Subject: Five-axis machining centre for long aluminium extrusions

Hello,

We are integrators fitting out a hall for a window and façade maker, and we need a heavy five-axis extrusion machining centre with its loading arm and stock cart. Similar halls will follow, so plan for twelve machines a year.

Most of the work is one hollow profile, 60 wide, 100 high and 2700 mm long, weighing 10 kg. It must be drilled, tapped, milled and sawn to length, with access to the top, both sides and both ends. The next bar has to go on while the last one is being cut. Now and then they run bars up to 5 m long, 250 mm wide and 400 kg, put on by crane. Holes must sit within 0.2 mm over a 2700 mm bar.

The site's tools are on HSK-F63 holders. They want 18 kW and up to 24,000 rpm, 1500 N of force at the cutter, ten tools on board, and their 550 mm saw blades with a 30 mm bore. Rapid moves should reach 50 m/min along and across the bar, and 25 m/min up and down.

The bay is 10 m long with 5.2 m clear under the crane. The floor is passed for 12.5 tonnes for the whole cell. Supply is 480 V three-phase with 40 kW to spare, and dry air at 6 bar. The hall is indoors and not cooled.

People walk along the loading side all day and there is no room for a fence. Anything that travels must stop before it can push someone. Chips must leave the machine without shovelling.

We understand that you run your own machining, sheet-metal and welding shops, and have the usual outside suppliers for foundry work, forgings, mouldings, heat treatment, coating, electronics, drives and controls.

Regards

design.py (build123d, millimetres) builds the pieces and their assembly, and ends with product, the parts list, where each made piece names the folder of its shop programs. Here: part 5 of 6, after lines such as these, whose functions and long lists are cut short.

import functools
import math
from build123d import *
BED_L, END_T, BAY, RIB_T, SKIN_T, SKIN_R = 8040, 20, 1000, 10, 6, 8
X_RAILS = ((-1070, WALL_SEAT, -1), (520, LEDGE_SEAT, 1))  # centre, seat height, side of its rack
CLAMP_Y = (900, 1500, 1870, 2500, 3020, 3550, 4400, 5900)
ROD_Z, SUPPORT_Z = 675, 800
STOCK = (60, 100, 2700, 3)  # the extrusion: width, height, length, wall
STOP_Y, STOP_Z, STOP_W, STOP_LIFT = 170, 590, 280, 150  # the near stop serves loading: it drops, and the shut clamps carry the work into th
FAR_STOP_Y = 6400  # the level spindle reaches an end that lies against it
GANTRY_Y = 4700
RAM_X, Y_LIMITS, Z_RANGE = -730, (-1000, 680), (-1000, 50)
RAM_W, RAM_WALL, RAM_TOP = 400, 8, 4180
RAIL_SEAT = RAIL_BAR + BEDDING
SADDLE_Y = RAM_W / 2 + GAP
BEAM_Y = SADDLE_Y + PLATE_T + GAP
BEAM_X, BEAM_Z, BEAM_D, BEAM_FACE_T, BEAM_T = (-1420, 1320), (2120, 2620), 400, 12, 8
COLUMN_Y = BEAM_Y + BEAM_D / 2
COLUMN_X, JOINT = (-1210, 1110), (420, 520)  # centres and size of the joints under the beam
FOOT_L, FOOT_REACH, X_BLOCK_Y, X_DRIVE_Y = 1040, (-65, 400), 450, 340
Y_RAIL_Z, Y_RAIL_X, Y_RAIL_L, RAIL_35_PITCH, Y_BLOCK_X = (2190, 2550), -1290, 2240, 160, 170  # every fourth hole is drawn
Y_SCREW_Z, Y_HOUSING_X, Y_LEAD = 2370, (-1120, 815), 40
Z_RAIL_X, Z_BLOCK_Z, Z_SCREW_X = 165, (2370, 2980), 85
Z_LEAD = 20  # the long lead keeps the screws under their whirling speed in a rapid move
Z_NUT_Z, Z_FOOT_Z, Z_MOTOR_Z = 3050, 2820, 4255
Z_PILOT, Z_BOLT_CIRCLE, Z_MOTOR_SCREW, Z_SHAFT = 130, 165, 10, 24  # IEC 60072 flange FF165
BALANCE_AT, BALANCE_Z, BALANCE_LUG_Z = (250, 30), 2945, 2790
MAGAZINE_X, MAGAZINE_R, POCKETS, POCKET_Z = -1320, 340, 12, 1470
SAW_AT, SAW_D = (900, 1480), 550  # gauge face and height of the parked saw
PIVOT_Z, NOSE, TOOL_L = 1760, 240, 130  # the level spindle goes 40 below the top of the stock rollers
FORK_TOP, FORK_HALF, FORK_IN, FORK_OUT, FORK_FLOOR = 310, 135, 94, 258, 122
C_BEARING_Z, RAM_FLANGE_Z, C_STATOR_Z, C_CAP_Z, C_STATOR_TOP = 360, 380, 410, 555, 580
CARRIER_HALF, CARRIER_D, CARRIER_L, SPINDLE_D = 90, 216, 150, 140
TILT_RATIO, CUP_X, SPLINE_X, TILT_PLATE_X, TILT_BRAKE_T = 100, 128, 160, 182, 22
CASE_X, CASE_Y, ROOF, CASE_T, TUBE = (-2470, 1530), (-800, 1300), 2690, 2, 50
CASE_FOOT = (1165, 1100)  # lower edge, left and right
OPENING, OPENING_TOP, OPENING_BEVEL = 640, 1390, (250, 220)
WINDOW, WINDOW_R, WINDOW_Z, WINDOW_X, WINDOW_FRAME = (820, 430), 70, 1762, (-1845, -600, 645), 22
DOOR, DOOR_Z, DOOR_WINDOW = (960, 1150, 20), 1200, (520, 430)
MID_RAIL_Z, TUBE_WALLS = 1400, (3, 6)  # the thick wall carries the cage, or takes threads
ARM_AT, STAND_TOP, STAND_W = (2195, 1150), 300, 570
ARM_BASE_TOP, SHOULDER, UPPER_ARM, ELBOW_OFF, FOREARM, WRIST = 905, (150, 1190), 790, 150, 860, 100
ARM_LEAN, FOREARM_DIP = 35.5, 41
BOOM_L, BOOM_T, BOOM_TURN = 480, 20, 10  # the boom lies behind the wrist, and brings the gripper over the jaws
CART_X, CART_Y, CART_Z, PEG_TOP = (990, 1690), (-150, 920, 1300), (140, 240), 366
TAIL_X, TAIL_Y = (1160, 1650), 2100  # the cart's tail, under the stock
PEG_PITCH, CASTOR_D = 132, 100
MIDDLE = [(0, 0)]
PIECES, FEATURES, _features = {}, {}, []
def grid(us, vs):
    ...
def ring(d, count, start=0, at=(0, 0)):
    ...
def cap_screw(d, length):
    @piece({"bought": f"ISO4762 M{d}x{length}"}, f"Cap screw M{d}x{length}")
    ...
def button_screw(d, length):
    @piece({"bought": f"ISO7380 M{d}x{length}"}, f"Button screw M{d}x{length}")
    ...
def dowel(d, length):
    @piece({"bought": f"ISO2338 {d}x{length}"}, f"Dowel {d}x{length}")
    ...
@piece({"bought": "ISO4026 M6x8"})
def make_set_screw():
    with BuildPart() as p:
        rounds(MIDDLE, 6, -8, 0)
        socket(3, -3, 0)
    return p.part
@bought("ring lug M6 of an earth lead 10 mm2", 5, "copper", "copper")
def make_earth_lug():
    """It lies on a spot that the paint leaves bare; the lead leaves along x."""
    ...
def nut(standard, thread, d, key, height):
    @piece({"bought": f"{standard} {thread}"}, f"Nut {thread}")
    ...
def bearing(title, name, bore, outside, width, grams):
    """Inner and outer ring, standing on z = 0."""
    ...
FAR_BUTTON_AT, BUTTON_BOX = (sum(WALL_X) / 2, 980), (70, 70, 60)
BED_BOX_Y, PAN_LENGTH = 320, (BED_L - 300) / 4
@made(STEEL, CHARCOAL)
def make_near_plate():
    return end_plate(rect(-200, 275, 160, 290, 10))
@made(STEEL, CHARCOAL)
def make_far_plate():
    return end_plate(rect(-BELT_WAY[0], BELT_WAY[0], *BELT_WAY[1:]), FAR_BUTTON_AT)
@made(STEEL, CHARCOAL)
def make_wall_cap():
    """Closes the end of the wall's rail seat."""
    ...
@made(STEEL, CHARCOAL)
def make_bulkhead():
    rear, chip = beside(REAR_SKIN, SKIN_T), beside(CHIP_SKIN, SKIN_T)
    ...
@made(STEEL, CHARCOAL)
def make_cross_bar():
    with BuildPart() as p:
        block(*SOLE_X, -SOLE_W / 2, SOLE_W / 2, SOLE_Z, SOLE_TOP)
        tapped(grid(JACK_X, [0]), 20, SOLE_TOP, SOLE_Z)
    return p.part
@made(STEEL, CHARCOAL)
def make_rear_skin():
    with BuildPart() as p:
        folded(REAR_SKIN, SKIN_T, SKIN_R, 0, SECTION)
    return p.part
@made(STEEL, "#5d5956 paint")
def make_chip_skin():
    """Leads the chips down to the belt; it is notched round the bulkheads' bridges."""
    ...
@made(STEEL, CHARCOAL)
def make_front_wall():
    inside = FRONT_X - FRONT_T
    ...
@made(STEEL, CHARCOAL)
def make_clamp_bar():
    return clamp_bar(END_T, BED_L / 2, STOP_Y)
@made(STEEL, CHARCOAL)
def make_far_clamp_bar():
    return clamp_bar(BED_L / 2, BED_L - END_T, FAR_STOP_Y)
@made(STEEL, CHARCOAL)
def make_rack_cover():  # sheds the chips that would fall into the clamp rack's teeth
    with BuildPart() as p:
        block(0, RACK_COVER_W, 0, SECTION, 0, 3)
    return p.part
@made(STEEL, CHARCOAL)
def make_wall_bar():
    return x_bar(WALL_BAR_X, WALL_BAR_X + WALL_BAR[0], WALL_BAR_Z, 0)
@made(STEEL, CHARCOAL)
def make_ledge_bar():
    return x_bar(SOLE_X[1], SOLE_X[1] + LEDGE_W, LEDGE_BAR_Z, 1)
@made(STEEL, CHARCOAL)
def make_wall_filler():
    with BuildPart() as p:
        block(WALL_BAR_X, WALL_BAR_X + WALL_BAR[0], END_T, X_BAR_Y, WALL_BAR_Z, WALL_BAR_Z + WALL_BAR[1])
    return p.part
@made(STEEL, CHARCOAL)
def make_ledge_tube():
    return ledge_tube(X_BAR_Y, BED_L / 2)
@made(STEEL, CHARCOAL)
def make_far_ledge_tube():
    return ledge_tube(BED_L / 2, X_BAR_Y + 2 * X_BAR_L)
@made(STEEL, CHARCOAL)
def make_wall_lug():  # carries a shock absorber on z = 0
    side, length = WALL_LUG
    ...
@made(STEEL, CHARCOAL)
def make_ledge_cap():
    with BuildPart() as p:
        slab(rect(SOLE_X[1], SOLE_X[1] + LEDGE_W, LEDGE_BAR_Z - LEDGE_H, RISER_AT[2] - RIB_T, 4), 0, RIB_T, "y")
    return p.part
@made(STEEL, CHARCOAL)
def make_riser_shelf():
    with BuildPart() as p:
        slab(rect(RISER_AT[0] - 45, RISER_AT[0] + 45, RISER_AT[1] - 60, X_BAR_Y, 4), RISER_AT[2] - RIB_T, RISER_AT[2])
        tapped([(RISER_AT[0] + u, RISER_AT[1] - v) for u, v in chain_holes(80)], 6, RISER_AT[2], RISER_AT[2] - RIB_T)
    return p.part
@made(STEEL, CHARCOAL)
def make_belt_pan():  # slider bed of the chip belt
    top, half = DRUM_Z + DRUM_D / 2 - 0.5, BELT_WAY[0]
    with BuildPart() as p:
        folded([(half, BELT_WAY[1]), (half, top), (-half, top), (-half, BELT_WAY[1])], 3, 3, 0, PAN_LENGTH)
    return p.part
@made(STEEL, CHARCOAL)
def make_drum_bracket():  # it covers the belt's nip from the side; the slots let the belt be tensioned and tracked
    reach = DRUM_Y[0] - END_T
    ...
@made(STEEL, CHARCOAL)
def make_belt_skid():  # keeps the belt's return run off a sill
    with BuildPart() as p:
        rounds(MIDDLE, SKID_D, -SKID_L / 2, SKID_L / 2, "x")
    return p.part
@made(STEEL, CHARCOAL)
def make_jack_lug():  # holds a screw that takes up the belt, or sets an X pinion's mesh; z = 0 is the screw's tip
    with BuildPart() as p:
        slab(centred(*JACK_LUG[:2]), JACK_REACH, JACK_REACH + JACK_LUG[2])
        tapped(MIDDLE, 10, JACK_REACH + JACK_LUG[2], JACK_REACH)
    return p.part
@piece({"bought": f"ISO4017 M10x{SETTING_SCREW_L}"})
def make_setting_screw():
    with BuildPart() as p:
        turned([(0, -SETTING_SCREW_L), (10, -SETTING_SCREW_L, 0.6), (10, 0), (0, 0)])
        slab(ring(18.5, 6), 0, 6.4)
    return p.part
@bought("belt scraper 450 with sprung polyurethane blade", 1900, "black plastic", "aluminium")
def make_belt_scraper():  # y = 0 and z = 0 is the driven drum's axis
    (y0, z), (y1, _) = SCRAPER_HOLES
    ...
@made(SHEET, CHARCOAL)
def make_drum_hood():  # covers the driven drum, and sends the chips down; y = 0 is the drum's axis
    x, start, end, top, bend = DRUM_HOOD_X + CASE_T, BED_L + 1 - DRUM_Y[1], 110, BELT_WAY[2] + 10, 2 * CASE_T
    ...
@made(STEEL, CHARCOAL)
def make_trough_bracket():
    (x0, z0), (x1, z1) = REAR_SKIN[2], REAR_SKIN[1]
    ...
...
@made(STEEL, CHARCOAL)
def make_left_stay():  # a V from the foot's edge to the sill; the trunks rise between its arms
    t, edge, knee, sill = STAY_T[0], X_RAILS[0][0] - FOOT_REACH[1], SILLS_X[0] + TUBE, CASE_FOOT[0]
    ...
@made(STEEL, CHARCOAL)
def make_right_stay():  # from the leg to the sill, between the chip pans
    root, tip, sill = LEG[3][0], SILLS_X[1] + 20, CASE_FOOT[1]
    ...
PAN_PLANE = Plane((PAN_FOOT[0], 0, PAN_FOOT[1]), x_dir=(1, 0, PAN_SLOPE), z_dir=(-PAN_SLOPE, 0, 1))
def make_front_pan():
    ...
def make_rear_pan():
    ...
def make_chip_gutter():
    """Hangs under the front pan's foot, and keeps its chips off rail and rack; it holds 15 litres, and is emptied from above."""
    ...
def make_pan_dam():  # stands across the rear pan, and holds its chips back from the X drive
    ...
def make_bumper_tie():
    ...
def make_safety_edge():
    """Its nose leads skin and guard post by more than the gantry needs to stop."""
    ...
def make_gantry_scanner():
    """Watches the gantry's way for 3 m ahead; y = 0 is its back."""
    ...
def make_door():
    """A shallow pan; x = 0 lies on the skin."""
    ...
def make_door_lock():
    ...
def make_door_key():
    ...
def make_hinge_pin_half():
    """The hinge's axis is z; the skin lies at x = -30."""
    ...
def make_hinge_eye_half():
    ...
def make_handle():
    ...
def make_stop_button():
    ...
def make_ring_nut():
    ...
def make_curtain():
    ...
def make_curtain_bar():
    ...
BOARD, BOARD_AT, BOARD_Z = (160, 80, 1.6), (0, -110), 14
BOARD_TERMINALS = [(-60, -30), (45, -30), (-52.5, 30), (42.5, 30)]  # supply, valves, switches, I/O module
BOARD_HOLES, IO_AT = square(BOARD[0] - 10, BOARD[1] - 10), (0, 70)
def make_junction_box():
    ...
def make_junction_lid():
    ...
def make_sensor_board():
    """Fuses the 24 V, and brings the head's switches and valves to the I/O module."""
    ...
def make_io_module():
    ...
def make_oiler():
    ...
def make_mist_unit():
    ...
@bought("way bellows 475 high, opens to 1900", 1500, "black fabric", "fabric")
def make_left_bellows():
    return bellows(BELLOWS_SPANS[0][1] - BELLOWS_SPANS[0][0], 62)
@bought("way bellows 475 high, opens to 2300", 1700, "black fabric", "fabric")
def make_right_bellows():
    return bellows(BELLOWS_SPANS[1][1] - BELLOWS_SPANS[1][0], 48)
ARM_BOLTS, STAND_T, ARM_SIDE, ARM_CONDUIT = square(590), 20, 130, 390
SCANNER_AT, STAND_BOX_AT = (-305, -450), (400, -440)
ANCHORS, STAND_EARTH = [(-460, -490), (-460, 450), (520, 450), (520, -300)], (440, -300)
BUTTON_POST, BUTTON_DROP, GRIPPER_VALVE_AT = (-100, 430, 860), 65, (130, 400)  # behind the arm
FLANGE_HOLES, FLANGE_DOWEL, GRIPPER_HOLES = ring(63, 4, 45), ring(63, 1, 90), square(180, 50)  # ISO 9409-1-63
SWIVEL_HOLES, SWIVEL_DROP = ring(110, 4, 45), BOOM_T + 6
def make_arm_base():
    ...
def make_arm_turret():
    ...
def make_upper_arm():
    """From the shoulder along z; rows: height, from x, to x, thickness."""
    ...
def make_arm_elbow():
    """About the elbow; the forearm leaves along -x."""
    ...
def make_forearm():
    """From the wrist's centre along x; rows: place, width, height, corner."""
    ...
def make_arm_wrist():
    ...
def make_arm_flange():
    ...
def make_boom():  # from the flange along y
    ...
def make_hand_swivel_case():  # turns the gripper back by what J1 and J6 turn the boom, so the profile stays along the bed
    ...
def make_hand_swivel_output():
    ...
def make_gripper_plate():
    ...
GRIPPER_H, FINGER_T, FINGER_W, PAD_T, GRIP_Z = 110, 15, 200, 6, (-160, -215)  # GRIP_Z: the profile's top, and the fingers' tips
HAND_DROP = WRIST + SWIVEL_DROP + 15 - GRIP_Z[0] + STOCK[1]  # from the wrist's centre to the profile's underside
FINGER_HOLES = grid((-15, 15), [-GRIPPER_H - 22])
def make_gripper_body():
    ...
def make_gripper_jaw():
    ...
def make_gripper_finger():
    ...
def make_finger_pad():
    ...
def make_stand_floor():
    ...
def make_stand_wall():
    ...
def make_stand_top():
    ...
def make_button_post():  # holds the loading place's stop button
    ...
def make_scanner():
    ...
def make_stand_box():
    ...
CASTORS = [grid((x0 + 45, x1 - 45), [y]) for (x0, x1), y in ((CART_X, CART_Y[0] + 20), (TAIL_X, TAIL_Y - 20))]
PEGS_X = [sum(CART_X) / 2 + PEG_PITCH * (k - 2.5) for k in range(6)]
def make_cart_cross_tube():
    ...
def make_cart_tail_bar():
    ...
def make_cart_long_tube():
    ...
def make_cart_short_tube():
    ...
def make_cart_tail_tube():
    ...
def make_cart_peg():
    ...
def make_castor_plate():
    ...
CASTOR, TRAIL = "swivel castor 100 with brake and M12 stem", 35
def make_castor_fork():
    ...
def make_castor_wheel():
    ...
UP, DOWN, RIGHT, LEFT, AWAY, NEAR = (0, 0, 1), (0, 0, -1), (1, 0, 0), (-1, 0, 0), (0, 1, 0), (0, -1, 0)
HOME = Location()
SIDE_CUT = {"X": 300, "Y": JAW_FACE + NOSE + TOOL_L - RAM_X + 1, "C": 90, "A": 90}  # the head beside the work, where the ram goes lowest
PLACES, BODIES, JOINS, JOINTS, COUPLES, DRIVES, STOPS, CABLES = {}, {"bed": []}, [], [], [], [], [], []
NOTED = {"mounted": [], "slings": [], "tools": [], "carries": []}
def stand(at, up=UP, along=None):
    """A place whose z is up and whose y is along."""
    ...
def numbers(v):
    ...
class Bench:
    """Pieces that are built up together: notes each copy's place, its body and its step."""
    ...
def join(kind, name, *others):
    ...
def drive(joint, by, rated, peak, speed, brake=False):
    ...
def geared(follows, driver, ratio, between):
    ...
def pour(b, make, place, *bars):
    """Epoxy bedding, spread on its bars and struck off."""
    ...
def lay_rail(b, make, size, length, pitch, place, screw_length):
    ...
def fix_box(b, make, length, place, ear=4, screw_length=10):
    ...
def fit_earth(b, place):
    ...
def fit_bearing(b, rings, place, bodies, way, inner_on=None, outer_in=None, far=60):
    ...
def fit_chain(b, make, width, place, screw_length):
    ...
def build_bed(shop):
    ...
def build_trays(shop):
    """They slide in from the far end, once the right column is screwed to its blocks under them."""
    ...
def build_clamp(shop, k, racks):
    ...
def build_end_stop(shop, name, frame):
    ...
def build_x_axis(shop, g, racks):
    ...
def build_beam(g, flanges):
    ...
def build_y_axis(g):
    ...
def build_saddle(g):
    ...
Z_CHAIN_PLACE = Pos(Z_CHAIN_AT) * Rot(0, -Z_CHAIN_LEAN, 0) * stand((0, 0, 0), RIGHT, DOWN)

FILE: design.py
def build_ram(saddle):
    on = saddle.on("ram")
    b, h = on.aside(), RAM_W / 2
    tube = b.put(make_ram_tube)
    b.put(make_ram_flange, Pos(0, 0, RAM_FOOT), DOWN, 50, weld=tube)
    stool = b.aside()  # it is bored in line before it is welded on the tube
    top = stool.put(make_ram_top, Pos(0, 0, RAM_TUBE[1]), weld=tube)
    ribs = stool.many(make_stool_rib, [Pos(x, 0, 0) for x in (-STOOL_RIB_X, 0, STOOL_RIB_X)], far=50, weld=top)
    stool.put(make_z_motor_plate, far=50, weld=ribs)
    b.take(stool, "motor stool", far=50)
    rails = [stand((x, h, RAM_TUBE[1] - Z_RAIL_L), AWAY, UP) for x in (-Z_RAIL_X, Z_RAIL_X)]
    bars = b.many(make_z_rail_bar, rails, AWAY, 150, weld=tube)
    b.put(make_chain_cap, Z_CHAIN_PLACE, RIGHT, 30, weld=b.put(make_chain_arm, far=50, weld=top))
    for place, bar in zip(rails, bars):
        pour(b, make_z_bedding, place * Pos(0, 0, RAIL_SEAT), bar)
        lay_rail(b, make_z_rail, 35, Z_RAIL_L, RAIL_35_PITCH, place * Pos(0, 0, RAIL_SEAT), 35)
    s = b.aside()
    s.put(make_z_nut_bracket, body="saddle")
    bodies, sets = ("Z screw left", "Z screw right"), []
    for (x, y), body in zip(Z_SCREWS, bodies):
        e = s.on(body, Pos(x, y, 0))
        screw, ball = e.unit([(make_z_screw, HOME, body), (make_z_nut, Pos(0, 0, Z_NUT_Z), "saddle")], far=260)
        e.on("saddle").screws(cap_screw(8, 25), nut_holes(65), Z_NUT_Z + 12, "z", 1)
        e.put(make_z_bumper, Pos(0, 0, Z_BEARING_Z - 56), far=150, press=screw)
        e.put(make_z_bumper, Pos(0, 0, Z_FOOT_Z + 44), DOWN, 110, press=screw)
        inner, _ = e.unit([(make_z_bearing_inner, Pos(0, 0, Z_BEARING_Z), body), (make_z_bearing_outer, Pos(0, 0, Z_BEARING_Z), "ram")], far=100)
        join("press", inner, screw)
        e.put(make_z_locknut, Pos(0, 0, RAM_TUBE[1]), far=60)
        sets.append((screw, ball))
    s.put(make_z_foot_block, way=DOWN, far=60)
    for (x, y), body, (screw, _) in zip(Z_SCREWS, bodies, sets):
        fit_bearing(s, bearing("Z foot bearing", "BEARING 6004", 20, 42, 12, 70), Pos(x, y, Z_FOOT_Z), (body, "ram"), DOWN, screw, far=30)
    b.take(s, "Z screw set", DOWN, 100)
    for u, v in Z_BEARING_HOLES:
        for x, y in Z_SCREWS:
            round_the_screw = [[0, 0, -120], [round(0.7 * u), 0, -120], [round(0.7 * u), 200, -120]]
            b.step([b.copy(cap_screw(6, 45), stand((x + u, y + v, Z_BEARING_Z), DOWN))], path=round_the_screw)
    b.screws(cap_screw(8, 70), Z_FOOT_HOLES, h + 62, "y", 1)
    motors = []
    for (x, y), body, (screw, ball) in zip(Z_SCREWS, bodies, sets):
        m = b.on(place=Pos(x, y, Z_MOTOR_Z))
        c = m.on(body, Pos(0, 0, -73))
        link = c.put(make_z_coupling, far=100, clamp=screw)
        motors.append(m.unit([(make_z_servo_case, HOME, "ram"), (make_z_servo_rotor, HOME, body)], far=60))
        join("clamp", link, motors[-1][1])
        m.screws(cap_screw(Z_MOTOR_SCREW, 30), Z_MOTOR_HOLES, 15, "z", 1)
        c.screws(cap_screw(Z_HUB_SCREW, 20), hub_screws(*Z_COUPLING), HUB_SEAT, "y", 1, 120)
        m.joint(body, "hinge", body, (0, 0, 0), UP)
        geared(body, "Z", 360 / Z_LEAD, (screw, ball))
    on.take(b, "ram set", far=1000)
    saddle.screws(cap_screw(10, 40), Z_BRACKET_HOLES, SADDLE_BACK, "y", 1)
    saddle.many(dowel(12, 50), [stand((x, SADDLE_Y - 16, z), AWAY) for x, z in Z_BRACKET_DOWELS], AWAY, 60, press="Saddle-1")  # their ends stand out for a puller
    thin = nut("ISO4035", "M20x1.5", 20, 30, 10)
    for side in (-1, 1):
        c = saddle.on(place=Pos(side * BALANCE_AT[0], BALANCE_AT[1], 0))
        c.unit([(make_balance_barrel, Pos(0, 0, BALANCE_Z) * Rot(0, 0, 90 + 90 * side), "saddle"), (make_balance_rod, Pos(0, 0, BALANCE_LUG_Z), "ram")], far=220)
        c.screws(cap_screw(10, 35), BALANCE_HOLES, BALANCE_Z - 20, "z", -1)
        c.put(thin, Pos(0, 0, BALANCE_LUG_Z), DOWN, 50, "ram")
        on.put(make_balance_lug, Pos(side * h, BALANCE_AT[1], BALANCE_LUG_Z) * Rot(0, 0, 90 - 90 * side) * Rot(180, 0, 0), DOWN, 60)
        on.screws(cap_screw(8, 20), LUG_HOLES, side * (h + 12), "x", side)
        c.put(thin, Pos(0, 0, BALANCE_LUG_Z - 22), DOWN, 30, "ram")
        c.put(make_vent_filter if side < 0 else make_flat_vent, stand((side * 47, 0, BALANCE_Z + AIR_PORTS_Z[1]), (side, 0, 0), NEAR), (side, 0, 0), 30)
    saddle.joint("Z", "slide", "ram", (0, h, Z_BLOCK_Z[0]), UP, Z_RANGE, after=SIDE_CUT)
    drive("Z", motors[0], 13500, 36000, 500, True)  # the forces are those of both motors; the left one is named
    return on


def build_tilt_drive(b):
    """Strain wave gear and motor in the fork's right arm; z is the A axis."""
    b.put(make_tilt_housing, far=150)
    b.screws(cap_screw(8, 25), TILT_HOUSING_HOLES, FORK_FLOOR + 12, "z", 1)
    cup = b.put(make_flexspline, far=150, body="carrier")
    b.on("carrier").screws(cap_screw(8, 60), TRUNNION_HOLES, CUP_X + CUP_BOSS, "z", 1)
    b.put(make_circular_spline, far=110)
    m, (first, second) = b.aside(), TILT_BEARINGS_Z
    m.put(make_tilt_motor_plate)
    rotor, rings = m.on("tilt rotor"), bearing("Tilt motor bearing", "BEARING 6005", 25, 47, 12, 80)
    inner, _ = fit_bearing(m, rings, Pos(0, 0, first), ("tilt rotor", "fork"), DOWN, far=30)
    shaft = rotor.put(make_tilt_shaft, way=DOWN, far=100, press=inner)
    rotor.put(make_bearing_spacer, Pos(0, 0, first + 12), far=60)
    fit_bearing(m, rings, Pos(0, 0, second), ("tilt rotor", "fork"), UP, shaft, far=50)
    rotor.put(make_support_washer, Pos(0, 0, second + 12), far=30)
    rotor.put(make_key, way=RIGHT, far=15)
    hub = rotor.put(make_rotor_hub, far=60)
    rotor.put(make_end_washer, Pos(0, 0, HUB_Z[1]), far=20)
    rotor.screws(cap_screw(8, 20), MIDDLE, HUB_Z[1] + 4, "z", 1)
    motor = m.unit([(make_tilt_stator, HOME, "fork"), (make_tilt_rotor, HOME, "tilt rotor")], far=80)
    join("glue", motor[1], hub)  # retaining compound
    m.screws(button_screw(5, 16), TILT_STATOR_HOLES, first, "z", -1)
    rotor.put(make_key, Pos(0, 0, HUB_Z[1] + WAVE_Z[0]) * Rot(180, 0, 0), RIGHT, 15)
    wave = rotor.put(make_wave_generator, way=DOWN, far=30)
    rotor.put(make_end_washer, Pos(0, 0, WAVE_Z[0] - 4), DOWN, 20)
    rotor.screws(cap_screw(8, 20), MIDDLE, WAVE_Z[0] - 4, "z", -1)
    b.take(m, "tilt motor", far=140)
    b.screws(cap_screw(8, 50), SPLINE_HOLES, TILT_STATOR_Z[0], "z", 1)
    b.joint("tilt rotor", "hinge", "tilt rotor", (0, 0, TILT_PLATE_X), UP)
    geared("tilt rotor", "A", -TILT_RATIO, (wave, cup))
    return motor

def build_head(ram):
    on = ram.on(place=Pos(0, 0, PIVOT_Z))
    b = on.aside("fork")
    fork = b.put(make_fork)
    for side in (-1, 1):
        b.many(make_blanking_plug, [stand((side * (FORK_FLOOR + CAST_SKIN), *at), (side, 0, 0)) for at in TOOLING_HOLES], (side, 0, 0), 150, press=fork)
    sleeve = b.put(make_swivel_sleeve, far=30)
    b.screws(cap_screw(10, 35), SLEEVE_HOLES, FORK_TOP + 18, "z", 1)
    still, far = b.on("ram"), 320
    seal_ring = still.put(make_seal_ring, far=far)
    still.put(make_swivel_seal, Pos(0, 0, 344), far=far, press=seal_ring)
    fit_bearing(b, bearing("Swivel bearing", "crossed roller bearing 200 x 260 x 25", 200, 260, 25, 4000), Pos(0, 0, C_BEARING_Z), ("fork", "ram"), UP, far=far)  # both rings are clamped
    still.put(make_swivel_housing, far=far)
    still.screws(cap_screw(6, 55), SEAL_RING_HOLES, C_BEARING_Z + 40, "z", 1)
    b.put(make_rotor_spacer, far=far)
    torque_motor = b.unit([(make_swivel_stator, HOME, "ram"), (make_swivel_rotor, HOME, "fork")], far=far)
    b.put(make_rotor_ring, Pos(0, 0, C_ROTOR_Z[1]))
    b.screws(cap_screw(8, 25), ROTOR_HOLES + ROTOR_RING_HOLES, C_ROTOR_Z[1] + 12, "z", 1)
    still.put(make_swivel_cap)
    still.screws(cap_screw(6, 80), C_CAP_HOLES, C_TOP, "z", 1)
    still.screws(cap_screw(6, 50), C_STATOR_HOLES, C_TOP, "z", 1)
    fit_bearing(b, bearing("Swivel top bearing", "deep groove ball bearing 61828, 140 x 175 x 18", 140, 175, 18, 900), Pos(0, 0, C_TOP - 18 - FLOAT), ("fork", "ram"), UP, sleeve, far=100)
    still.put(make_swivel_brake, Pos(0, 0, C_TOP), far=80)
    still.screws(cap_screw(6, 35), C_BRAKE_HOLES, C_TOP + 22, "z", 1)
    b.put(make_swivel_scale, Pos(0, 0, SLEEVE_TOP), far=50)
    b.screws(cap_screw(4, 12), C_SCALE_HOLES, SLEEVE_TOP + 5, "z", 1)
    reader = still.on(place=Pos(C_SCALE_D / 2, 0, C_TOP + 22))
    reader.put(make_read_head, far=30)
    reader.screws(cap_screw(4, 25), READ_HEAD_HOLES, 17, "z", 1)
    tilt = b.on("carrier")
    tilt.put(make_spindle_carrier, way=DOWN, far=260)
    rings = bearing("Tilt bearing", "angular contact bearing 71922, 110 x 150 x 20", 110, 150, 20, 850)
    for side, make in ((1, make_drive_trunnion), (-1, make_trunnion)):
        b.put(make_tilt_seal, stand((side * FORK_IN, 0, 0), (side, 0, 0)), (side, 0, 0), 180, press=fork)
        t = tilt.aside(place=Rot(0, 0, 90 - 90 * side))
        trunnion = t.put(make)
        t.put(make_tilt_shim, stand((FORK_FLOOR, 0, 0), RIGHT), LEFT, 45)
        fit_bearing(t, rings, stand((FORK_FLOOR - 20, 0, 0), RIGHT), ("carrier", "fork"), LEFT, trunnion, far=45)
        tilt.take(t, f"trunnion {'right' if side > 0 else 'left'}", (side, 0, 0), 180)
    along_x = Plane.YZ.location  # x and y of a piece on y and z of the fork
    right, left = b.on(place=along_x), b.on(place=Rot(0, 0, 180) * along_x)
    tilt_motor = build_tilt_drive(right)
    left.put(make_tilt_brake, Pos(0, 0, FORK_FLOOR), far=150)
    left.screws(cap_screw(6, 35), A_BRAKE_HOLES, FORK_FLOOR + TILT_BRAKE_T, "z", 1)
    left.put(make_tilt_scale, Pos(0, 0, TILT_SCALE_X), far=140, body="carrier")
    left.on("carrier").screws(cap_screw(8, 80), TRUNNION_HOLES, TRUNNION_END, "z", 1)
    reader = left.on(place=Pos(A_SCALE_D / 2, 0, FORK_FLOOR + TILT_BRAKE_T))
    reader.put(make_read_head, far=140)
    reader.screws(cap_screw(4, 25), READ_HEAD_HOLES, 17, "z", 1)
    spindle = tilt.unit([(make_spindle_case, HOME, "carrier"), (make_spindle_shaft, HOME, "spindle")], DOWN, 360)
    tilt.screws(cap_screw(8, 35), SPINDLE_HOLES, -CARRIER_L / 2 - 20, "z", -1)
    left.put(make_spindle_plug, far=220, body="carrier")
    left.on("carrier").screws(cap_screw(4, 16), PLUG_HOLES, TRUNNION_END + 6, "z", 1)
    for side in (1, -1):
        b.put(make_fork_cover, Pos(side * FORK_OUT - 3 * (side < 0), 0, 0), (side, 0, 0), 30)
        b.screws(button_screw(5, 12), COVER_HOLES, side * (FORK_OUT + 3), "x", side)
    on.take(b, "head", DOWN, 300)
    on.screws(cap_screw(10, 40), C_FLANGE_HOLES, C_BEARING_Z, "z", -1, 650)
    tool = on.put(make_tool_holder, Pos(0, 0, -NOSE), DOWN, 40, "spindle", press=spindle[1])  # the spring drawbar pulls the taper in, and lets it go by air
    on.joint("C", "hinge", "fork", (0, 0, C_BEARING_Z), UP, (-220, 220))
    b.joint("A", "hinge", "carrier", (0, 0, 0), RIGHT, (-110, 110))
    tilt.joint("spindle", "hinge", "spindle", (0, 0, -NOSE), UP)
    drive("C", torque_motor, 600, 1090, 180, True)
    drive("A", tilt_motor, 600, 1200, 180, True)  # the reducer's ratings; the motor would give 680 through it
    drive("spindle", spindle, 17, 22, 144000)
    NOTED["tools"].append({"on": tool, "at": on.spot((0, 0, -NOSE - TOOL_L)), "payload_kg": 12})


def build_magazine(g):
    on = g.on(place=Pos(MAGAZINE_X, 0, 0))
    top = MAGAZINE_ARM_Z + 20
    motor = on.unit([(make_magazine_motor, Pos(0, 0, top), "gantry"), (make_magazine_output, Pos(0, 0, top), "magazine")], far=80)
    on.screws(cap_screw(8, 25), REDUCER_HOLES, top + 9, "z", 1)
    b = on.aside("magazine", Pos(0, 0, POCKET_Z))
    b.put(make_magazine_disc)
    pockets = [Rot(0, 0, turn) * Pos(MAGAZINE_R, 0, 0) for turn in POCKET_TURNS]
    forks = b.many(make_tool_fork, pockets, DOWN, 30)
    b.screws(cap_screw(6, 25), [h for u, _ in FORK_SCREWS for h in ring(2 * (MAGAZINE_R + u), POCKETS)], -19.9, "z", -1)
    for fork, place in list(zip(forks, pockets))[1:]:
        b.on(place=place).put(make_tool_holder, way=RIGHT, far=60, snap=fork)
    on.take(b, "magazine disc", DOWN, 20)
    on.on("magazine").screws(cap_screw(6, 20), DISC_HOLES, POCKET_Z - 6, "z", -1, 200)
    on.joint("magazine", "hinge", "magazine", (0, 0, top), UP)
    drive("magazine", motor, 57, 170, 120, True)
    s = g.on(place=Plane((SAW_AT[0], 0, SAW_AT[1]), x_dir=UP, z_dir=LEFT).location)
    fork = s.put(make_saw_fork, far=30)
    s.screws(cap_screw(6, 25), FORK_SCREWS, -6, "z", 1)
    join("snap", s.unit([(make_saw_arbor, HOME, "gantry"), (make_saw_blade, HOME, "gantry")], RIGHT, 80)[0], fork)


def build_services(g):
    b = g.on(place=stand((COLUMN_X[0] - BEAM_D / 2, COLUMN_Y, GANTRY_BOX_Z), LEFT, UP))
    fix_box(b, make_junction_box, GANTRY_BOX[1], HOME, 2)
    b.put(make_sensor_board, Pos(*BOARD_AT, BOARD_Z), far=200)
    b.screws(cap_screw(3, 8), [(BOARD_AT[0] + u, BOARD_AT[1] + v) for u, v in BOARD_HOLES], BOARD_Z + BOARD[2], "z", 1)
    fix_box(b, make_io_module, 200, stand((*IO_AT, BOARD_Z), UP, RIGHT), screw_length=12)
    b.put(make_junction_lid, far=40)
    for make, z in zip((make_oiler, make_mist_unit), SERVICE_Z):
        fix_box(g, make, 200, stand((COLUMN_X[1], BEAM_Y + BEAM_D, z), AWAY, UP), screw_length=12)
    fit_earth(g, stand((COLUMN_X[0] - BEAM_D / 2, COLUMN_Y + GANTRY_EARTH[0], GANTRY_EARTH[1]), LEFT, AWAY))
    fit_chain(g, make_x_chain, 170, Pos(X_CHAIN_AT), 12)


def fit_window(b, frame, pane, size, place):
    """place: the middle of the opening on the skin's outside, y inward."""
    at = b.on(place=place)
    at.put(frame, Pos(0, -FRAME_T, 0), NEAR, 20)
    at.lift_in(pane, [stand((0, CASE_T, 0), AWAY, UP)], AWAY)
    at.lift_in(button_screw(5, 16), [stand((u, CASE_T + 8, v), AWAY) for u, v in window_screws(size)], AWAY)


HINGE_AT = Pos(30, -DOOR[0] / 2 - 10, 0)


def hang_door(d, body, skin):
    door = d.put(make_door, way=RIGHT, far=40, body=body)
    for z in (-HINGE_SPAN / 2, HINGE_SPAN / 2):
        pin, eye = d.unit([(make_hinge_pin_half, HINGE_AT * Pos(0, 0, z), "gantry"), (make_hinge_eye_half, HINGE_AT * Pos(0, 0, z), body)], RIGHT, 40)
        join("weld", pin, skin)
        join("weld", eye, door)
    return door


def finish_door(d, body, skin, door):
    leaf = d.on(body)
    fit_window(leaf, make_door_window_frame, make_door_window, DOOR_WINDOW, stand((DOOR[2], 0, 0), UP, LEFT))
    leaf.put(make_handle, Pos(DOOR[2], DOOR[0] / 2 - 60, 0), RIGHT, 30)
    leaf.lift_in(button_screw(6, 12), [stand((DOOR[2] - CASE_T, DOOR[0] / 2 - 60, side * HANDLE_L / 2), LEFT) for side in (-1, 1)], LEFT)
    lock = d.unit([(make_door_lock, HOME, "gantry"), (make_door_key, HOME, body)], LEFT, 120)
    d.screws(cap_screw(6, 10), LOCK_HOLES, LOCK_SEAT - 4, "x", -1, 45)
    leaf.screws(button_screw(5, 8), KEY_HOLES, DOOR[2], "x", 1)
    d.joint(body, "hinge", body, HINGE_AT.position, DOWN, (0, 110), holds_by=lock)
    STOPS.append({"joint": body, "at": 0, "between": [door, skin]})


def build_enclosure(g):
    b, h = g.aside(), TUBE / 2
    (x0, x1), (y0, y1), eaves = (CAGE_X[0] + h, CAGE_X[1] - h), (CAGE_Y[0] + h, CAGE_Y[1] - h), CAGE_TOP + h
    tops = b.many(make_eaves_tube, [Pos(0, y, eaves) for y in (y0, y1)])
    sides = b.many(make_side_tube, [Pos(x, 0, eaves) for x in (x0, x1)], weld=tops)
    roofs = b.many(make_roof_tube, [Pos(0, y, eaves) for y in ROOF_TUBES_Y], weld=sides)
    b.many(make_cage_tab, [Pos(x, 0, 0) for x in TABS_X], DOWN, 30, weld=roofs[1:])
    lefts, rights, frames = [], [], []
    for y, top, turn in zip((y0, y1), tops, (0, 180)):
        lefts.append(b.put(make_left_post, Pos(x0, y, 0), DOWN, 30, weld=top))
        rights.append(b.put(make_right_post, Pos(x1, y, 0), DOWN, 30, weld=top))
        rail = b.put(make_mid_rail, Pos(0, y, MID_RAIL_Z + h) * Rot(turn, 0, 0), DOWN, 400, weld=[lefts[-1], rights[-1]])
        hangers = [b.put(make, Pos(side * (OPENING + h), y, 0) * Rot(0, 0, turn), DOWN, 30, weld=rail) for make, side in ((make_apron_hanger, -1), (make_pan_hanger, 1))]
        hangers += b.many(make_bumper_hanger, [Pos(x, y, 0) for x in BUMPERS_X], DOWN, 30, weld=rail)
        b.put(make_bumper_tie, Pos(0, y + (SKIN_T - h if turn else h), 0), LEFT, 30, weld=hangers[-1])
        frames.append([top, lefts[-1], rights[-1], rail, *hangers])
    left_sill = b.put(make_sill_tube, Pos(x0, 0, CASE_FOOT[0] + h), DOWN, 80, weld=lefts)
    sill = b.put(make_sill_tube, Pos(x1, 0, CASE_FOOT[1] + h), DOWN, 80, weld=rights)
    posts = [b.put(make_left_door_post, Pos(x0, CAGE_MID_Y, 0) * Rot(0, 0, 180), LEFT, 80, weld=[left_sill, sides[0]]),
             b.put(make_right_door_post, Pos(x1, CAGE_MID_Y, 0), RIGHT, 80, weld=[sill, sides[1]])]
    b.put(make_guard_post, Pos(x1, y0, 0), DOWN, 30, weld=rights[0])
    b.put(make_end_skin, Pos(0, CASE_Y[0], 0), NEAR, 30, weld=frames[0])
    b.put(make_end_skin, Pos(0, CAGE_Y[1], 0), AWAY, 30, weld=frames[1])
    skins = [b.put(make_left_skin, Pos(CASE_X[0], 0, 0), LEFT, 30, weld=[sides[0], left_sill, posts[0], *lefts]),
             b.put(make_right_skin, Pos(CAGE_X[1], 0, 0), RIGHT, 30, weld=[sides[1], sill, posts[1], *rights])]
    b.put(make_front_roof, Pos(0, 0, ROOF), far=30, weld=[tops[0], roofs[0], sides[0]])
    rear = b.put(make_rear_roof, Pos(0, 0, ROOF), far=30, weld=[tops[1], *roofs[1:]])
    b.put(make_roof_trough, Pos(0, 0, ROOF + CASE_T), far=30, weld=rear)
    turns = {(0, 0): Rot(0, 180, 0), (0, 1): Rot(0, 0, 180), (1, 0): HOME, (1, 1): Rot(180, 0, 0)}  # each door opens away from its post
    doors = [(b.on(place=Pos(CASE_X[side], DOORS_Y[k], DOOR_MID_Z) * turn), f"door {2 * side + k + 1}", skins[side]) for (side, k), turn in turns.items()]
    leaves = [hang_door(*door) for door in doors]
    for door, leaf in zip(doors, leaves):
        finish_door(*door, leaf)
    for y, inward in zip(CASE_Y, (AWAY, NEAR)):
        for x in WINDOW_X:
            fit_window(b, make_window_frame, make_window, WINDOW, stand((x, y, WINDOW_Z), UP, inward))
    b.many(make_stop_button, [stand((CASE_X[1], *at), RIGHT) for at in STOP_BUTTONS], RIGHT, 60)
    b.many(make_ring_nut, [stand((CAGE_X[1], *at), LEFT) for at in STOP_BUTTONS], LEFT, 80)
    for y, side in ((y0 + h, 1), (y1 - h, -1)):
        b.put(make_curtain, Pos(0, y - 2 * (side < 0), 0), (0, side, 0), 30)
        b.put(make_curtain_bar, Pos(0, y + 2 * side - 4 * (side < 0), 0), (0, side, 0), 30)
        b.screws(button_screw(5, 12), CURTAIN_SCREWS, y + 6 * side, "y", side)
    g.take(b, "enclosure", far=4200)
    g.screws(cap_screw(10, 30), TAB_HOLES, CAGE_TOP, "z", 1, 100)
    for x, foot, t in zip(SILLS_X, CASE_FOOT, STAY_T):  # the sills are drilled and tapped from the stays, which give in height
        g.screws(button_screw(6, 16), grid([x], STAY_SCREWS_Y), foot - t, "z", -1)
    g.put(make_roof_grommet, far=100, press=rear)
    for name, pan, catch, place, way in (("front pan", make_front_pan, make_chip_gutter, HOME, DOWN), ("rear pan", make_rear_pan, make_pan_dam, PAN_PLANE.location, UP)):
        p = g.aside()
        p.put(catch, place, way, 150, weld=p.put(pan))
        g.take(p, name, path=[[0, 0, -60], [1000, 0, -60]])
    for y, side in ((y0, 1), (y1, -1)):
        g.screws(button_screw(6, 10), PAN_SCREWS + TIE_SCREWS, y + side * (h + PAN_T), "y", side)
        outward = Rot(0, 0, 90 - 90 * side)
        for x in BUMPERS_X:
            at = g.on(place=Pos(x, y - side * h, 0) * outward)
            at.put(make_safety_edge, way=NEAR, far=60)
            at.screws(cap_screw(6, 60), BUMPER_SCREWS, TUBE, "y", 1)
        for x, z, behind, screw in ((BUMPERS_X[0], LEFT_SCANNER_Z, TUBE, cap_screw(6, 60)), (SWITCH_X, TIE_Z, SKIN_T, button_screw(6, 16))):
            at = g.on(place=Pos(x, y + side * (h - behind), z) * outward)
            at.put(make_gantry_scanner, way=NEAR, far=60)
            at.screws(screw, SCANNER_SCREWS, behind, "y", 1)
    g.screws(button_screw(6, 10), [(CAGE_MID_Y + y, z) for y, z in LIP_SCREWS], x1 - h - PAN_T, "x", -1)


def build_gantry(g, flanges):
    build_beam(g, flanges)
    build_y_axis(g)
    saddle = build_saddle(g)
    ram = build_ram(saddle)
    build_head(ram)
    build_magazine(g)
    build_services(g)
    build_enclosure(g)
    x, z = SADDLE_ARM_AT
    a = saddle.aside()
    a.put(make_saddle_arm, way=AWAY, far=30, weld=a.put(make_saddle_arm_foot))
    saddle.take(a, "saddle arm", AWAY, 100)
    saddle.screws(cap_screw(8, 30), ARM_FOOT_HOLES, SADDLE_BACK + ARM_FOOT_T, "y", 1)
    fix_box(saddle, make_saddle_box, SADDLE_BOX[1], stand((x + 40, *SADDLE_BOX_AT), RIGHT, AWAY))
    fit_chain(saddle, make_y_chain, 170, stand((x + 30, Y_CHAIN_Y, z + 40), UP, LEFT), 12)
    fit_chain(ram, make_z_chain, Z_CHAIN[3], Z_CHAIN_PLACE, 16)


def arm_places():
    """Where the arm's seven links lie, from the middle of its stand."""
    shoulder = Pos(-SHOULDER[0], 0, SHOULDER[1]) * Rot(0, -ARM_LEAN, 0)
    elbow = Pos((shoulder * Pos(0, 0, UPPER_ARM)).position) * Rot(0, -FOREARM_DIP, 0)
    fore = elbow * Pos(-FOREARM, 0, ELBOW_OFF)
    return [HOME, HOME, shoulder, elbow, fore, Pos(fore.position), Pos(fore.position) * Rot(0, 0, BOOM_TURN)]


def arm_pose(x, y, z, heading):
    """Joint angles that bring the middle of the gripped profile's underside to x, y, z, with the boom turned by heading toward the bed."""
    u = ARM_AT[0] - x - BOOM_L * math.sin(math.radians(heading))
    v = ARM_AT[1] - y + BOOM_L * math.cos(math.radians(heading))
    out, up = math.hypot(u, v) - SHOULDER[0], z + HAND_DROP - SHOULDER[1]
    span, fore, rise = math.hypot(out, up), math.hypot(FOREARM, ELBOW_OFF), math.atan2(up, out)
    corner = lambda near, far: math.acos((near ** 2 + span ** 2 - far ** 2) / (2 * near * span))
    j1 = math.degrees(math.atan2(v, u))
    j2 = 90 - ARM_LEAN - math.degrees(rise + corner(UPPER_ARM, fore))
    j3 = math.degrees(math.atan2(ELBOW_OFF, FOREARM) - rise + corner(fore, UPPER_ARM)) - FOREARM_DIP - j2
    angles = {"J1": j1, "J2": j2, "J3": j3, "J4": 0, "J5": -j2 - j3, "J6": heading - BOOM_TURN - j1, "swivel": BOOM_TURN - heading}
    return {joint: round(angle, 4) for joint, angle in angles.items()}


def build_arm(shop):
    on = shop.on(place=Pos(*ARM_AT, 0))
    s = on.aside()
    floor = s.put(make_stand_floor)
    walls = [s.put(make_stand_wall, Rot(0, 0, 90 * k), weld=floor) for k in range(4)]
    s.put(make_stand_top, weld=walls)
    s.put(make_button_post, far=30, weld=floor)
    on.take(s, "arm stand")
    NOTED["mounted"].append(floor)
    fit_earth(on, stand((*STAND_EARTH, STAND_T), UP, RIGHT))
    fix_box(on, make_scanner, 110, stand((*SCANNER_AT, STAND_T), UP, RIGHT), screw_length=20)
    fix_box(on, make_stand_box, 230, stand((*STAND_BOX_AT, STAND_T), UP, RIGHT), screw_length=20)
    fix_box(on, make_air_valve, 90, stand((*GRIPPER_VALVE_AT, STAND_T), UP, RIGHT), screw_length=20)
    x, y, top = BUTTON_POST
    fix_box(on, make_button_box, BUTTON_BOX[1], stand((x, y + TUBE / 2, top - BUTTON_DROP), AWAY, UP))
    bodies = ["bed", "arm turret", "upper arm", "arm elbow", "forearm", "arm wrist", "arm hand"]
    places = arm_places()
    links = on.unit(zip((make_arm_base, make_arm_turret, make_upper_arm, make_arm_elbow, make_forearm, make_arm_wrist, make_arm_flange), places, bodies))
    on.screws(cap_screw(20, 80), ARM_BOLTS, STAND_TOP + 60, "z", 1, 600)
    bend = 90 - FOREARM_DIP
    # axis, range from this pose, rated and peak torque and speed of J1 to J6; the torques are estimates.
    # The arm is bought whole: each drive is named by the two links that hide its motor and reducer
    axes = [(UP, (-185, 185), 1200, 2400, 60), (NEAR, (-45 - ARM_LEAN, 120 - ARM_LEAN), 2600, 5000, 60), (NEAR, (-135 - FOREARM_DIP + ARM_LEAN, 123 - FOREARM_DIP + ARM_LEAN), 1100, 2200, 60),
            (RIGHT, (-200, 200), 110, 220, 110), (NEAR, (-110 - bend, 110 - bend), 110, 220, 110), (UP, (-450, 450), 60, 120, 170)]
    for k, (axis, span, rated, peak, speed) in enumerate(axes):
        on.on(bodies[k], places[k + 1]).joint(f"J{k + 1}", "hinge", bodies[k + 1], (0, 0, ARM_BASE_TOP * (k == 0)), axis, span)
        drive(f"J{k + 1}", links[k:k + 2], rated, peak, speed, True)
    hand = on.on("arm hand", places[-1] * Pos(0, 0, -WRIST))
    build_hand(hand, links[-1])
    NOTED["tools"].append({"on": links[-1], "at": hand.spot((0, 0, 0)), "payload_kg": 35})


def build_hand(hand, flange):
    """Boom, swivel and gripper; hand stands on the face of the arm's flange."""
    hand.put(dowel(6, 20), Pos(*FLANGE_DOWEL[0], -10), DOWN, 30, press=flange)
    hand.put(make_boom, way=DOWN, far=30)
    hand.screws(button_screw(6, 30), FLANGE_HOLES, -BOOM_T, "z", -1)
    tip, along_bed = hand.on(place=Pos(0, BOOM_L, 0)), Rot(0, 0, -BOOM_TURN)
    swivel = tip.unit([(make_hand_swivel_case, HOME, "arm hand"), (make_hand_swivel_output, along_bed, "gripper head")], far=40)
    tip.screws(button_screw(6, 30), SWIVEL_HOLES, -BOOM_T, "z", -1)
    tip.joint("swivel", "hinge", "gripper head", (0, 0, 0), UP, (-120, 120))
    drive("swivel", swivel, 24, 57, 120, True)
    b = tip.on("gripper head", along_bed * Pos(0, 0, -SWIVEL_DROP))
    b.put(make_gripper_plate, way=DOWN, far=30)
    b.screws(button_screw(6, 25), FLANGE_HOLES, -15, "z", -1)
    g = b.aside(place=Pos(0, 0, -15))
    gripper = g.unit([(make_gripper_body, HOME, "gripper head"), (make_gripper_jaw, HOME, "gripper jaw")])
    half = STOCK[0] / 2 + PAD_T
    for side, body in ((-1, "gripper head"), (1, "gripper jaw")):
        finger = g.put(make_gripper_finger, Pos(side * half - FINGER_T * (side < 0), 0, 0), DOWN, 60, body)
        g.on(body).screws(button_screw(6, 40), FINGER_HOLES, side * (half + FINGER_T + 25), "x", side)
        g.put(make_finger_pad, Pos(side * half - PAD_T * (side > 0), 0, 0), (-side, 0, 0), 20, body, glue=finger)
    b.take(g, "gripper", DOWN, 40)
    b.screws(button_screw(8, 30), GRIPPER_HOLES, 0, "z", 1)
    b.put(make_extrusion, Pos(0, -STOCK[2] / 2, GRIP_Z[0] - 15 - STOCK[1]), DOWN, 80)
    g.joint("gripper", "slide", "gripper jaw", (half, 0, -GRIPPER_H), RIGHT, (-3, 37))  # it shuts to 57, so it squeezes undersize stock
    drive("gripper", gripper, 750, 750, 150)

def build_cart(shop):
    """It stands free on the floor. Its castors are drawn braked, without joints"""
    b = shop.aside()
    crosses = [*b.many(make_cart_cross_tube, [Pos(0, y, 0) for y in CART_Y]), b.put(make_cart_tail_bar, Pos(0, TAIL_Y, 0))]
    for bay, (make, (x0, x1)) in enumerate(((make_cart_long_tube, CART_X), (make_cart_short_tube, CART_X), (make_cart_tail_tube, TAIL_X))):
        b.many(make, [Pos(x, 0, 0) for x in (x0 + 25, x1 - 25)], weld=crosses[bay:bay + 2])
    for y, cross in zip(CART_Y[:2], crosses):
        b.many(make_cart_peg, [Pos(x, y, 0) for x in PEGS_X], far=30, weld=cross)
    for spots, cross in zip(CASTORS, (crosses[0], crosses[-1])):
        b.many(make_castor_plate, [Pos(x, y, 0) for x, y in spots], DOWN, 30, weld=cross)
    for x, y in CASTORS[0] + CASTORS[1]:
        b.unit([(make_castor_fork, Pos(x, y, 0), "bed"), (make_castor_wheel, Pos(x - TRAIL, y, CASTOR_D / 2), "bed")], DOWN, 30)
    shop.take(b, "cart", NEAR, 2400)
    shop.many(make_extrusion, [Pos(x + PEG_PITCH / 2, CART_Y[0] - 50, CART_Z[1]) for x in PEGS_X[1:5]], NEAR, 2800, rests=crosses)


def build():
    shop = Bench("bed")
    gantry = shop.on("gantry", Pos(0, GANTRY_Y, 0))
    racks = build_bed(shop)
    flanges = build_x_axis(shop, gantry, racks)
    build_trays(shop)
    rollers = [build_clamp(shop, k, racks) for k in range(len(CLAMP_Y))]
    build_end_stop(shop, "near stop", Pos(0, STOP_Y, 0))
    build_end_stop(shop, "far stop", Pos(0, FAR_STOP_Y, 0) * Rot(0, 0, 180))
    shop.put(make_extrusion, Pos(JAW_FACE - STOCK[0] / 2, FAR_STOP_Y - STOP_FACE - STOCK[2], SUPPORT_Z))  # the profile in work
    NOTED["carries"].append({"on": rollers, "newtons": 7000})
    build_gantry(gantry, flanges)
    build_arm(shop)
    build_cart(shop)
    return shop.steps

def copies(name):
    return [PIECES[name][0]().moved(place) for place in PLACES[name]]


def parts_list():
    """Each piece's entry; bought units, and pieces with a locked screw in them, list their threads."""
    listed = {}
    for name in PLACES:
        entry = dict(PIECES[name][1])
        threads = [{"male": f["kind"] == "stud", "d": f["d"], "pitch": f["pitch"], "from": numbers(f["start"]), "to": numbers(f["end"])} for f in FEATURES[name] if f["kind"] in ("tap", "stud")]
        listed[name] = {**entry, "threads": threads} if threads and ("bought" in entry or name in ("Cross bar", "Jack lug")) else entry
    return listed



ORANGE, SIGNAL, GREY, AIR, HOSE = "#e2843a plastic", "#3f8f4a plastic", "black rubber", "#5a86c8 plastic", "#26282c plastic"
OIL, EARTH = "#d8c890 plastic", "#9ab820 plastic"


def cable(d, finish, *legs):
    """legs: a body's name, then its corners (x, y, z) or (x, y, z, radius); bends are 3.2 diameters unless told."""
    corners, body = [], None
    for leg in legs:
        if isinstance(leg, str):
            body = leg
        else:
            corners.append((body, ORIGINS.get(body, Vector()) + Vector(leg[:3]), leg[3] if len(leg) > 3 else 3.2 * d))
    ways = [(b[1] - a[1]).normalized() for a, b in zip(corners, corners[1:])]
    through = [(*corners[0][:2], ways[0])]
    for (body, at, radius), before, after in zip(corners[1:], ways, ways[1:]):
        reach = radius * math.tan(math.radians(before.get_angle(after)) / 2)
        through += [(body, at - before * reach, before), (body, at + after * reach, after)]
    through.append((*corners[-1][:2], ways[-1]))
    kept = [b for a, b in zip([None, *through], through) if a is None or (b[1] - a[1]).length > 2]
    CABLES.append({"d": d, "finish": finish, "through": [[body, [round(c, 1) for c in at], numbers(way)] for body, at, way in kept]})


ORIGINS = {"gantry": Vector(0, GANTRY_Y, 0), "saddle": Vector(RAM_X, GANTRY_Y, 0), "ram": Vector(RAM_X, GANTRY_Y, 0),
           "fork": Vector(RAM_X, GANTRY_Y, PIVOT_Z), "carrier": Vector(RAM_X, GANTRY_Y, PIVOT_Z)}
JUNCTION_X = COLUMN_X[0] - BEAM_D / 2 - GANTRY_BOX[2] / 2
JUNCTION_Y = (COLUMN_Y - GANTRY_BOX[0] / 2, COLUMN_Y + GANTRY_BOX[0] / 2)
JUNCTION_Z = (GANTRY_BOX_Z - GANTRY_BOX[1] / 2, GANTRY_BOX_Z + GANTRY_BOX[1] / 2)
TRUNK_FINISHES = (ORANGE, ORANGE, SIGNAL, GREY, AIR, HOSE, HOSE)
BEAM_SIDE, SERVICE_Y = BEAM_X[1] + 90, BEAM_Y + BEAM_D + 60  # where the lines leave the beam's right end, and meet oiler and mist unit


def to_the_saddle(lane):
    """From inside the beam, up through the roof and along the Y chain."""
    first, r, _, _, height = Y_CHAIN
    end, top = SADDLE_ARM_AT[0] + 40, SADDLE_ARM_AT[1] + 40 + height / 2
    low, bend, v = top - 2 * r, end - 10 - first - r, Y_CHAIN_Y + lane
    return (ROOF_ENTRY, v, BEAM_LEVELS[1]), (ROOF_ENTRY, v, low + 10), (RAM_X, v, low), "saddle", (bend, v, low, r), (bend, v, top, r), (end, v, top)


def lay_trunks():
    x, y, z = X_CHAIN_AT
    first, r, _, _, height = X_CHAIN
    top, low, bend = z + height / 2, z + height / 2 - 2 * r, y + first + r
    for (d, lane), finish in zip(TRUNKS, TRUNK_FINISHES):
        u, rise = x + lane, COLUMN_Y - 60 + 1.6 * lane
        cable(d, finish, "bed", (u, BED_BOX_Y + 70, low), "gantry", (u, bend, low, r), (u, bend, top, r), (u, rise, top),
              (u, rise, 1200), (JUNCTION_X, rise, 1380), (JUNCTION_X, rise, JUNCTION_Z[0]))
    for (d, lane), finish in zip(TRUNKS, TRUNK_FINISHES):
        v = Y_CHAIN_Y + lane
        cable(d, finish, "gantry", (JUNCTION_X - 30, v, JUNCTION_Z[1]), (JUNCTION_X - 30, v, BEAM_LEVELS[1]), *to_the_saddle(lane))


def lay_oil_lines():
    """One line goes to each foot and two to the saddle, from oiler and mist unit; the metered branches to every block, nut and pinion are left out"""
    x, out, (oiler, mist) = COLUMN_X[1] + 80, BEAM_SIDE + 40, SERVICE_Z
    for (d, lane), level in zip(OIL_LINES, (oiler + 70, mist + 70)):
        cable(d, OIL, "gantry", (x, SERVICE_Y, level), (out + lane, SERVICE_Y, level), (out + lane, Y_CHAIN_Y + lane, BEAM_LEVELS[1]), *to_the_saddle(lane))
    behind, nipple = COLUMN_Y + FOOT_L / 2 + 40, COLUMN_Y + X_BLOCK_Y + 62
    into_block = lambda u, seat, way: ((u + 80 * way, behind, seat + 400), (u + 80 * way, behind, seat + 46), (u + 80 * way, nipple, seat + 46), (u + 59 * way, nipple, seat + 46))
    cable(4, OIL, "gantry", (x - 30, SERVICE_Y, oiler - 100), (x - 30, SERVICE_Y, 1200), (600, behind, 800), *into_block(*X_RAILS[1]))
    (d, y), z, drop = BEAM_LINES["oil"], BEAM_LEVELS[0], Y_MOTOR_X - 14
    cable(d, OIL, "gantry", (x, SERVICE_Y, oiler + 50), (out, SERVICE_Y, oiler + 50), (out, y, z), (drop, y, z), (drop, y, 2030), (drop, behind, 2030), *into_block(*X_RAILS[0]))


def lay_gantry_cables():
    left, right = (x + way * X_PINION_OFF for x, _, way in X_RAILS)
    plug = BIG_SERVO_L - 85
    plug_y, plug_z = COLUMN_Y + X_DRIVE_Y + 112, [top + REDUCER_TOP + plug for top in FOOT_TOPS]
    cable(16, ORANGE, "gantry", (JUNCTION_X, JUNCTION_Y[1], plug_z[0]), (JUNCTION_X, plug_y + 70, plug_z[0]), (left, plug_y + 70, plug_z[0]), (left, plug_y, plug_z[0]))
    cable(16, ORANGE, "gantry", (JUNCTION_X - 40, 560, JUNCTION_Z[1]), (JUNCTION_X - 40, 560, 2100), (Y_MOTOR_X - plug, 560, 2230),
          (Y_MOTOR_X - plug, 560, Y_SCREW_Z), (Y_MOTOR_X - plug, Y_SCREW_Y + 112, Y_SCREW_Z))
    magazine_z = MAGAZINE_ARM_Z + 240
    cable(10, ORANGE, "gantry", (JUNCTION_X, JUNCTION_Y[0], magazine_z), (JUNCTION_X, 0, magazine_z), (MAGAZINE_X - 48, 0, magazine_z))
    side, z = BEAM_SIDE, BEAM_LEVELS[0]

    def through_beam(name, finish, *onward):
        """From the junction box to the beam's right end; corners that have no y keep the line's own."""
        d, y = BEAM_LINES[name]
        rise = Y_MOTOR_X - 4 * d
        cable(d, finish, "gantry", (rise, y, JUNCTION_Z[1]), (rise, y, z), (side, y, z), *[(c[0], y, c[1]) if len(c) == 2 else c for c in onward])
    through_beam("X right", ORANGE, (side, plug_y + 70, z), (side, plug_y + 70, 1200), (right, plug_y + 70, 830), (right, plug_y + 70, plug_z[1]), (right, plug_y, plug_z[1]))
    for name, finish, level in (("oiler", GREY, SERVICE_Z[0]), ("mist unit", GREY, SERVICE_Z[1]), ("mist air", AIR, SERVICE_Z[1] + 30)):
        through_beam(name, finish, (side, level + 200), (side, SERVICE_Y, level), (COLUMN_X[1] + 80, SERVICE_Y, level))
    for name, (v, w) in zip(("front button", "rear button"), STOP_BUTTONS):
        through_beam(name, GREY, (side, w), (side, v, w), (CASE_X[1] - 45, v, w))
    high, low, reach = DOOR_MID_Z + KEY_AT[1] + 45, DOOR_MID_Z - KEY_AT[1] + 45, 15 - LOCK_SEAT
    for name, way, top in (("front lock", -1, high), ("rear lock", 1, low)):
        x, y = CASE_X[1] - reach, CAGE_MID_Y + 75 * way
        through_beam(name, GREY, (side, z - 100), (x, y, top + 100), (x, y, top))
        x, y, v = CASE_X[0] + reach, CAGE_MID_Y - 75 * way, TAB_Y + 55 + 6 * way
        cable(7, GREY, "gantry", (JUNCTION_X - 60, v, JUNCTION_Z[1]), (JUNCTION_X - 60, v, 2470), (x, v, 2470), (x, y, 2200), (x, y, top))
    post, (corner, bumper), lane = CAGE_X[1] - TUBE - 20, BUMPERS_X, JUNCTION_X - 60
    for name, way, end, level in (("front edge", -1, CAGE_Y[0], 1190), ("rear edge", 1, CAGE_Y[1], 1210)):  # to a scanner, and on to its bumper
        inside, outside, v = end - way * TUBE / 2, end + way * 30, 710 + 10 * way
        through_beam(name, GREY, (side, level), (post, COLUMN_Y + 200 * way, level), (post, inside - 100 * way, level), (bumper - 45, inside - 100 * way, level),
                     (bumper - 45, inside, level), (bumper - 45, inside, TIE_Z + 10), (SWITCH_X + 40, inside, TIE_Z + 10))
        cable(6, GREY, "gantry", (SWITCH_X + 40, end + way * 15, TIE_Z), (bumper - BUMPER[0] / 2, end + way * 15, TIE_Z))
        cable(7, GREY, "gantry", (lane, v, JUNCTION_Z[0]), (lane, v, 1340), (corner + 70, v, 1340), (corner + 70, inside - 20 * way, 1340),
              (corner + 70, inside - 20 * way, LEFT_SCANNER_Z), (corner + 70, outside, LEFT_SCANNER_Z), (corner + 40, outside, LEFT_SCANNER_Z))
        cable(6, GREY, "gantry", (corner - 40, outside, LEFT_SCANNER_Z), (corner - 70, outside, LEFT_SCANNER_Z), (corner - 70, outside, 1000), (corner - BUMPER[0] / 2, outside, 1000))
    wall = COLUMN_X[0] - BEAM_D / 2
    cable(6, EARTH, "gantry", (wall - 4, COLUMN_Y + GANTRY_EARTH[0], JUNCTION_Z[0]), (wall - 4, COLUMN_Y + GANTRY_EARTH[0], GANTRY_EARTH[1] + 26))
    floor = wall - BOARD_Z - BOARD[2]
    board_z, module_z = GANTRY_BOX_Z + BOARD_AT[1], GANTRY_BOX_Z + IO_AT[1]
    for (u, v), end in zip(BOARD_TERMINALS, (JUNCTION_Z[0] + 2, JUNCTION_Z[0] + 2, module_z - 50, module_z - 50)):
        cable(4, GREY, "gantry", (floor, COLUMN_Y - u, board_z + v), (floor - 35, COLUMN_Y - u, board_z + v), (floor - 35, COLUMN_Y - u, end))
    cable(8, SIGNAL, "gantry", (floor - 35, COLUMN_Y + 60, module_z + 50), (floor - 35, COLUMN_Y + 60, JUNCTION_Z[1] - 2))


def lay_saddle_hoses():
    (left, z), (right, _) = AIR_UNITS
    under_box, back, middle = SADDLE_BOX_AT[1] - SADDLE_BOX[0] / 2, SADDLE_BACK + AIR_UNIT[2], SADDLE_BACK + 35
    for d, finish, x, y, unit, level in ((12, AIR, 330, 430, right, z + 30), (7, GREY, 350, 450, right, z), (12, AIR, 300, 470, left, z - 30)):
        cable(d, finish, "saddle", (x, y, under_box), (x, y, level), (unit, y, level), (unit, back, level))
    port, y = BALANCE_Z + AIR_PORTS_Z[0], BALANCE_AT[1]
    to_cylinder = lambda side, level: ((side * 350, middle, level), (side * 350, y, level), (side * 350, y, port), (side * (BALANCE_AT[0] + 47), y, port))
    cable(12, HOSE, "saddle", (left - AIR_UNIT[0] / 2, middle, z), *to_cylinder(-1, z))
    cable(12, HOSE, "saddle", (left, middle, z - AIR_UNIT[1] / 2), (left, middle, z - 115), *to_cylinder(1, z - 115))
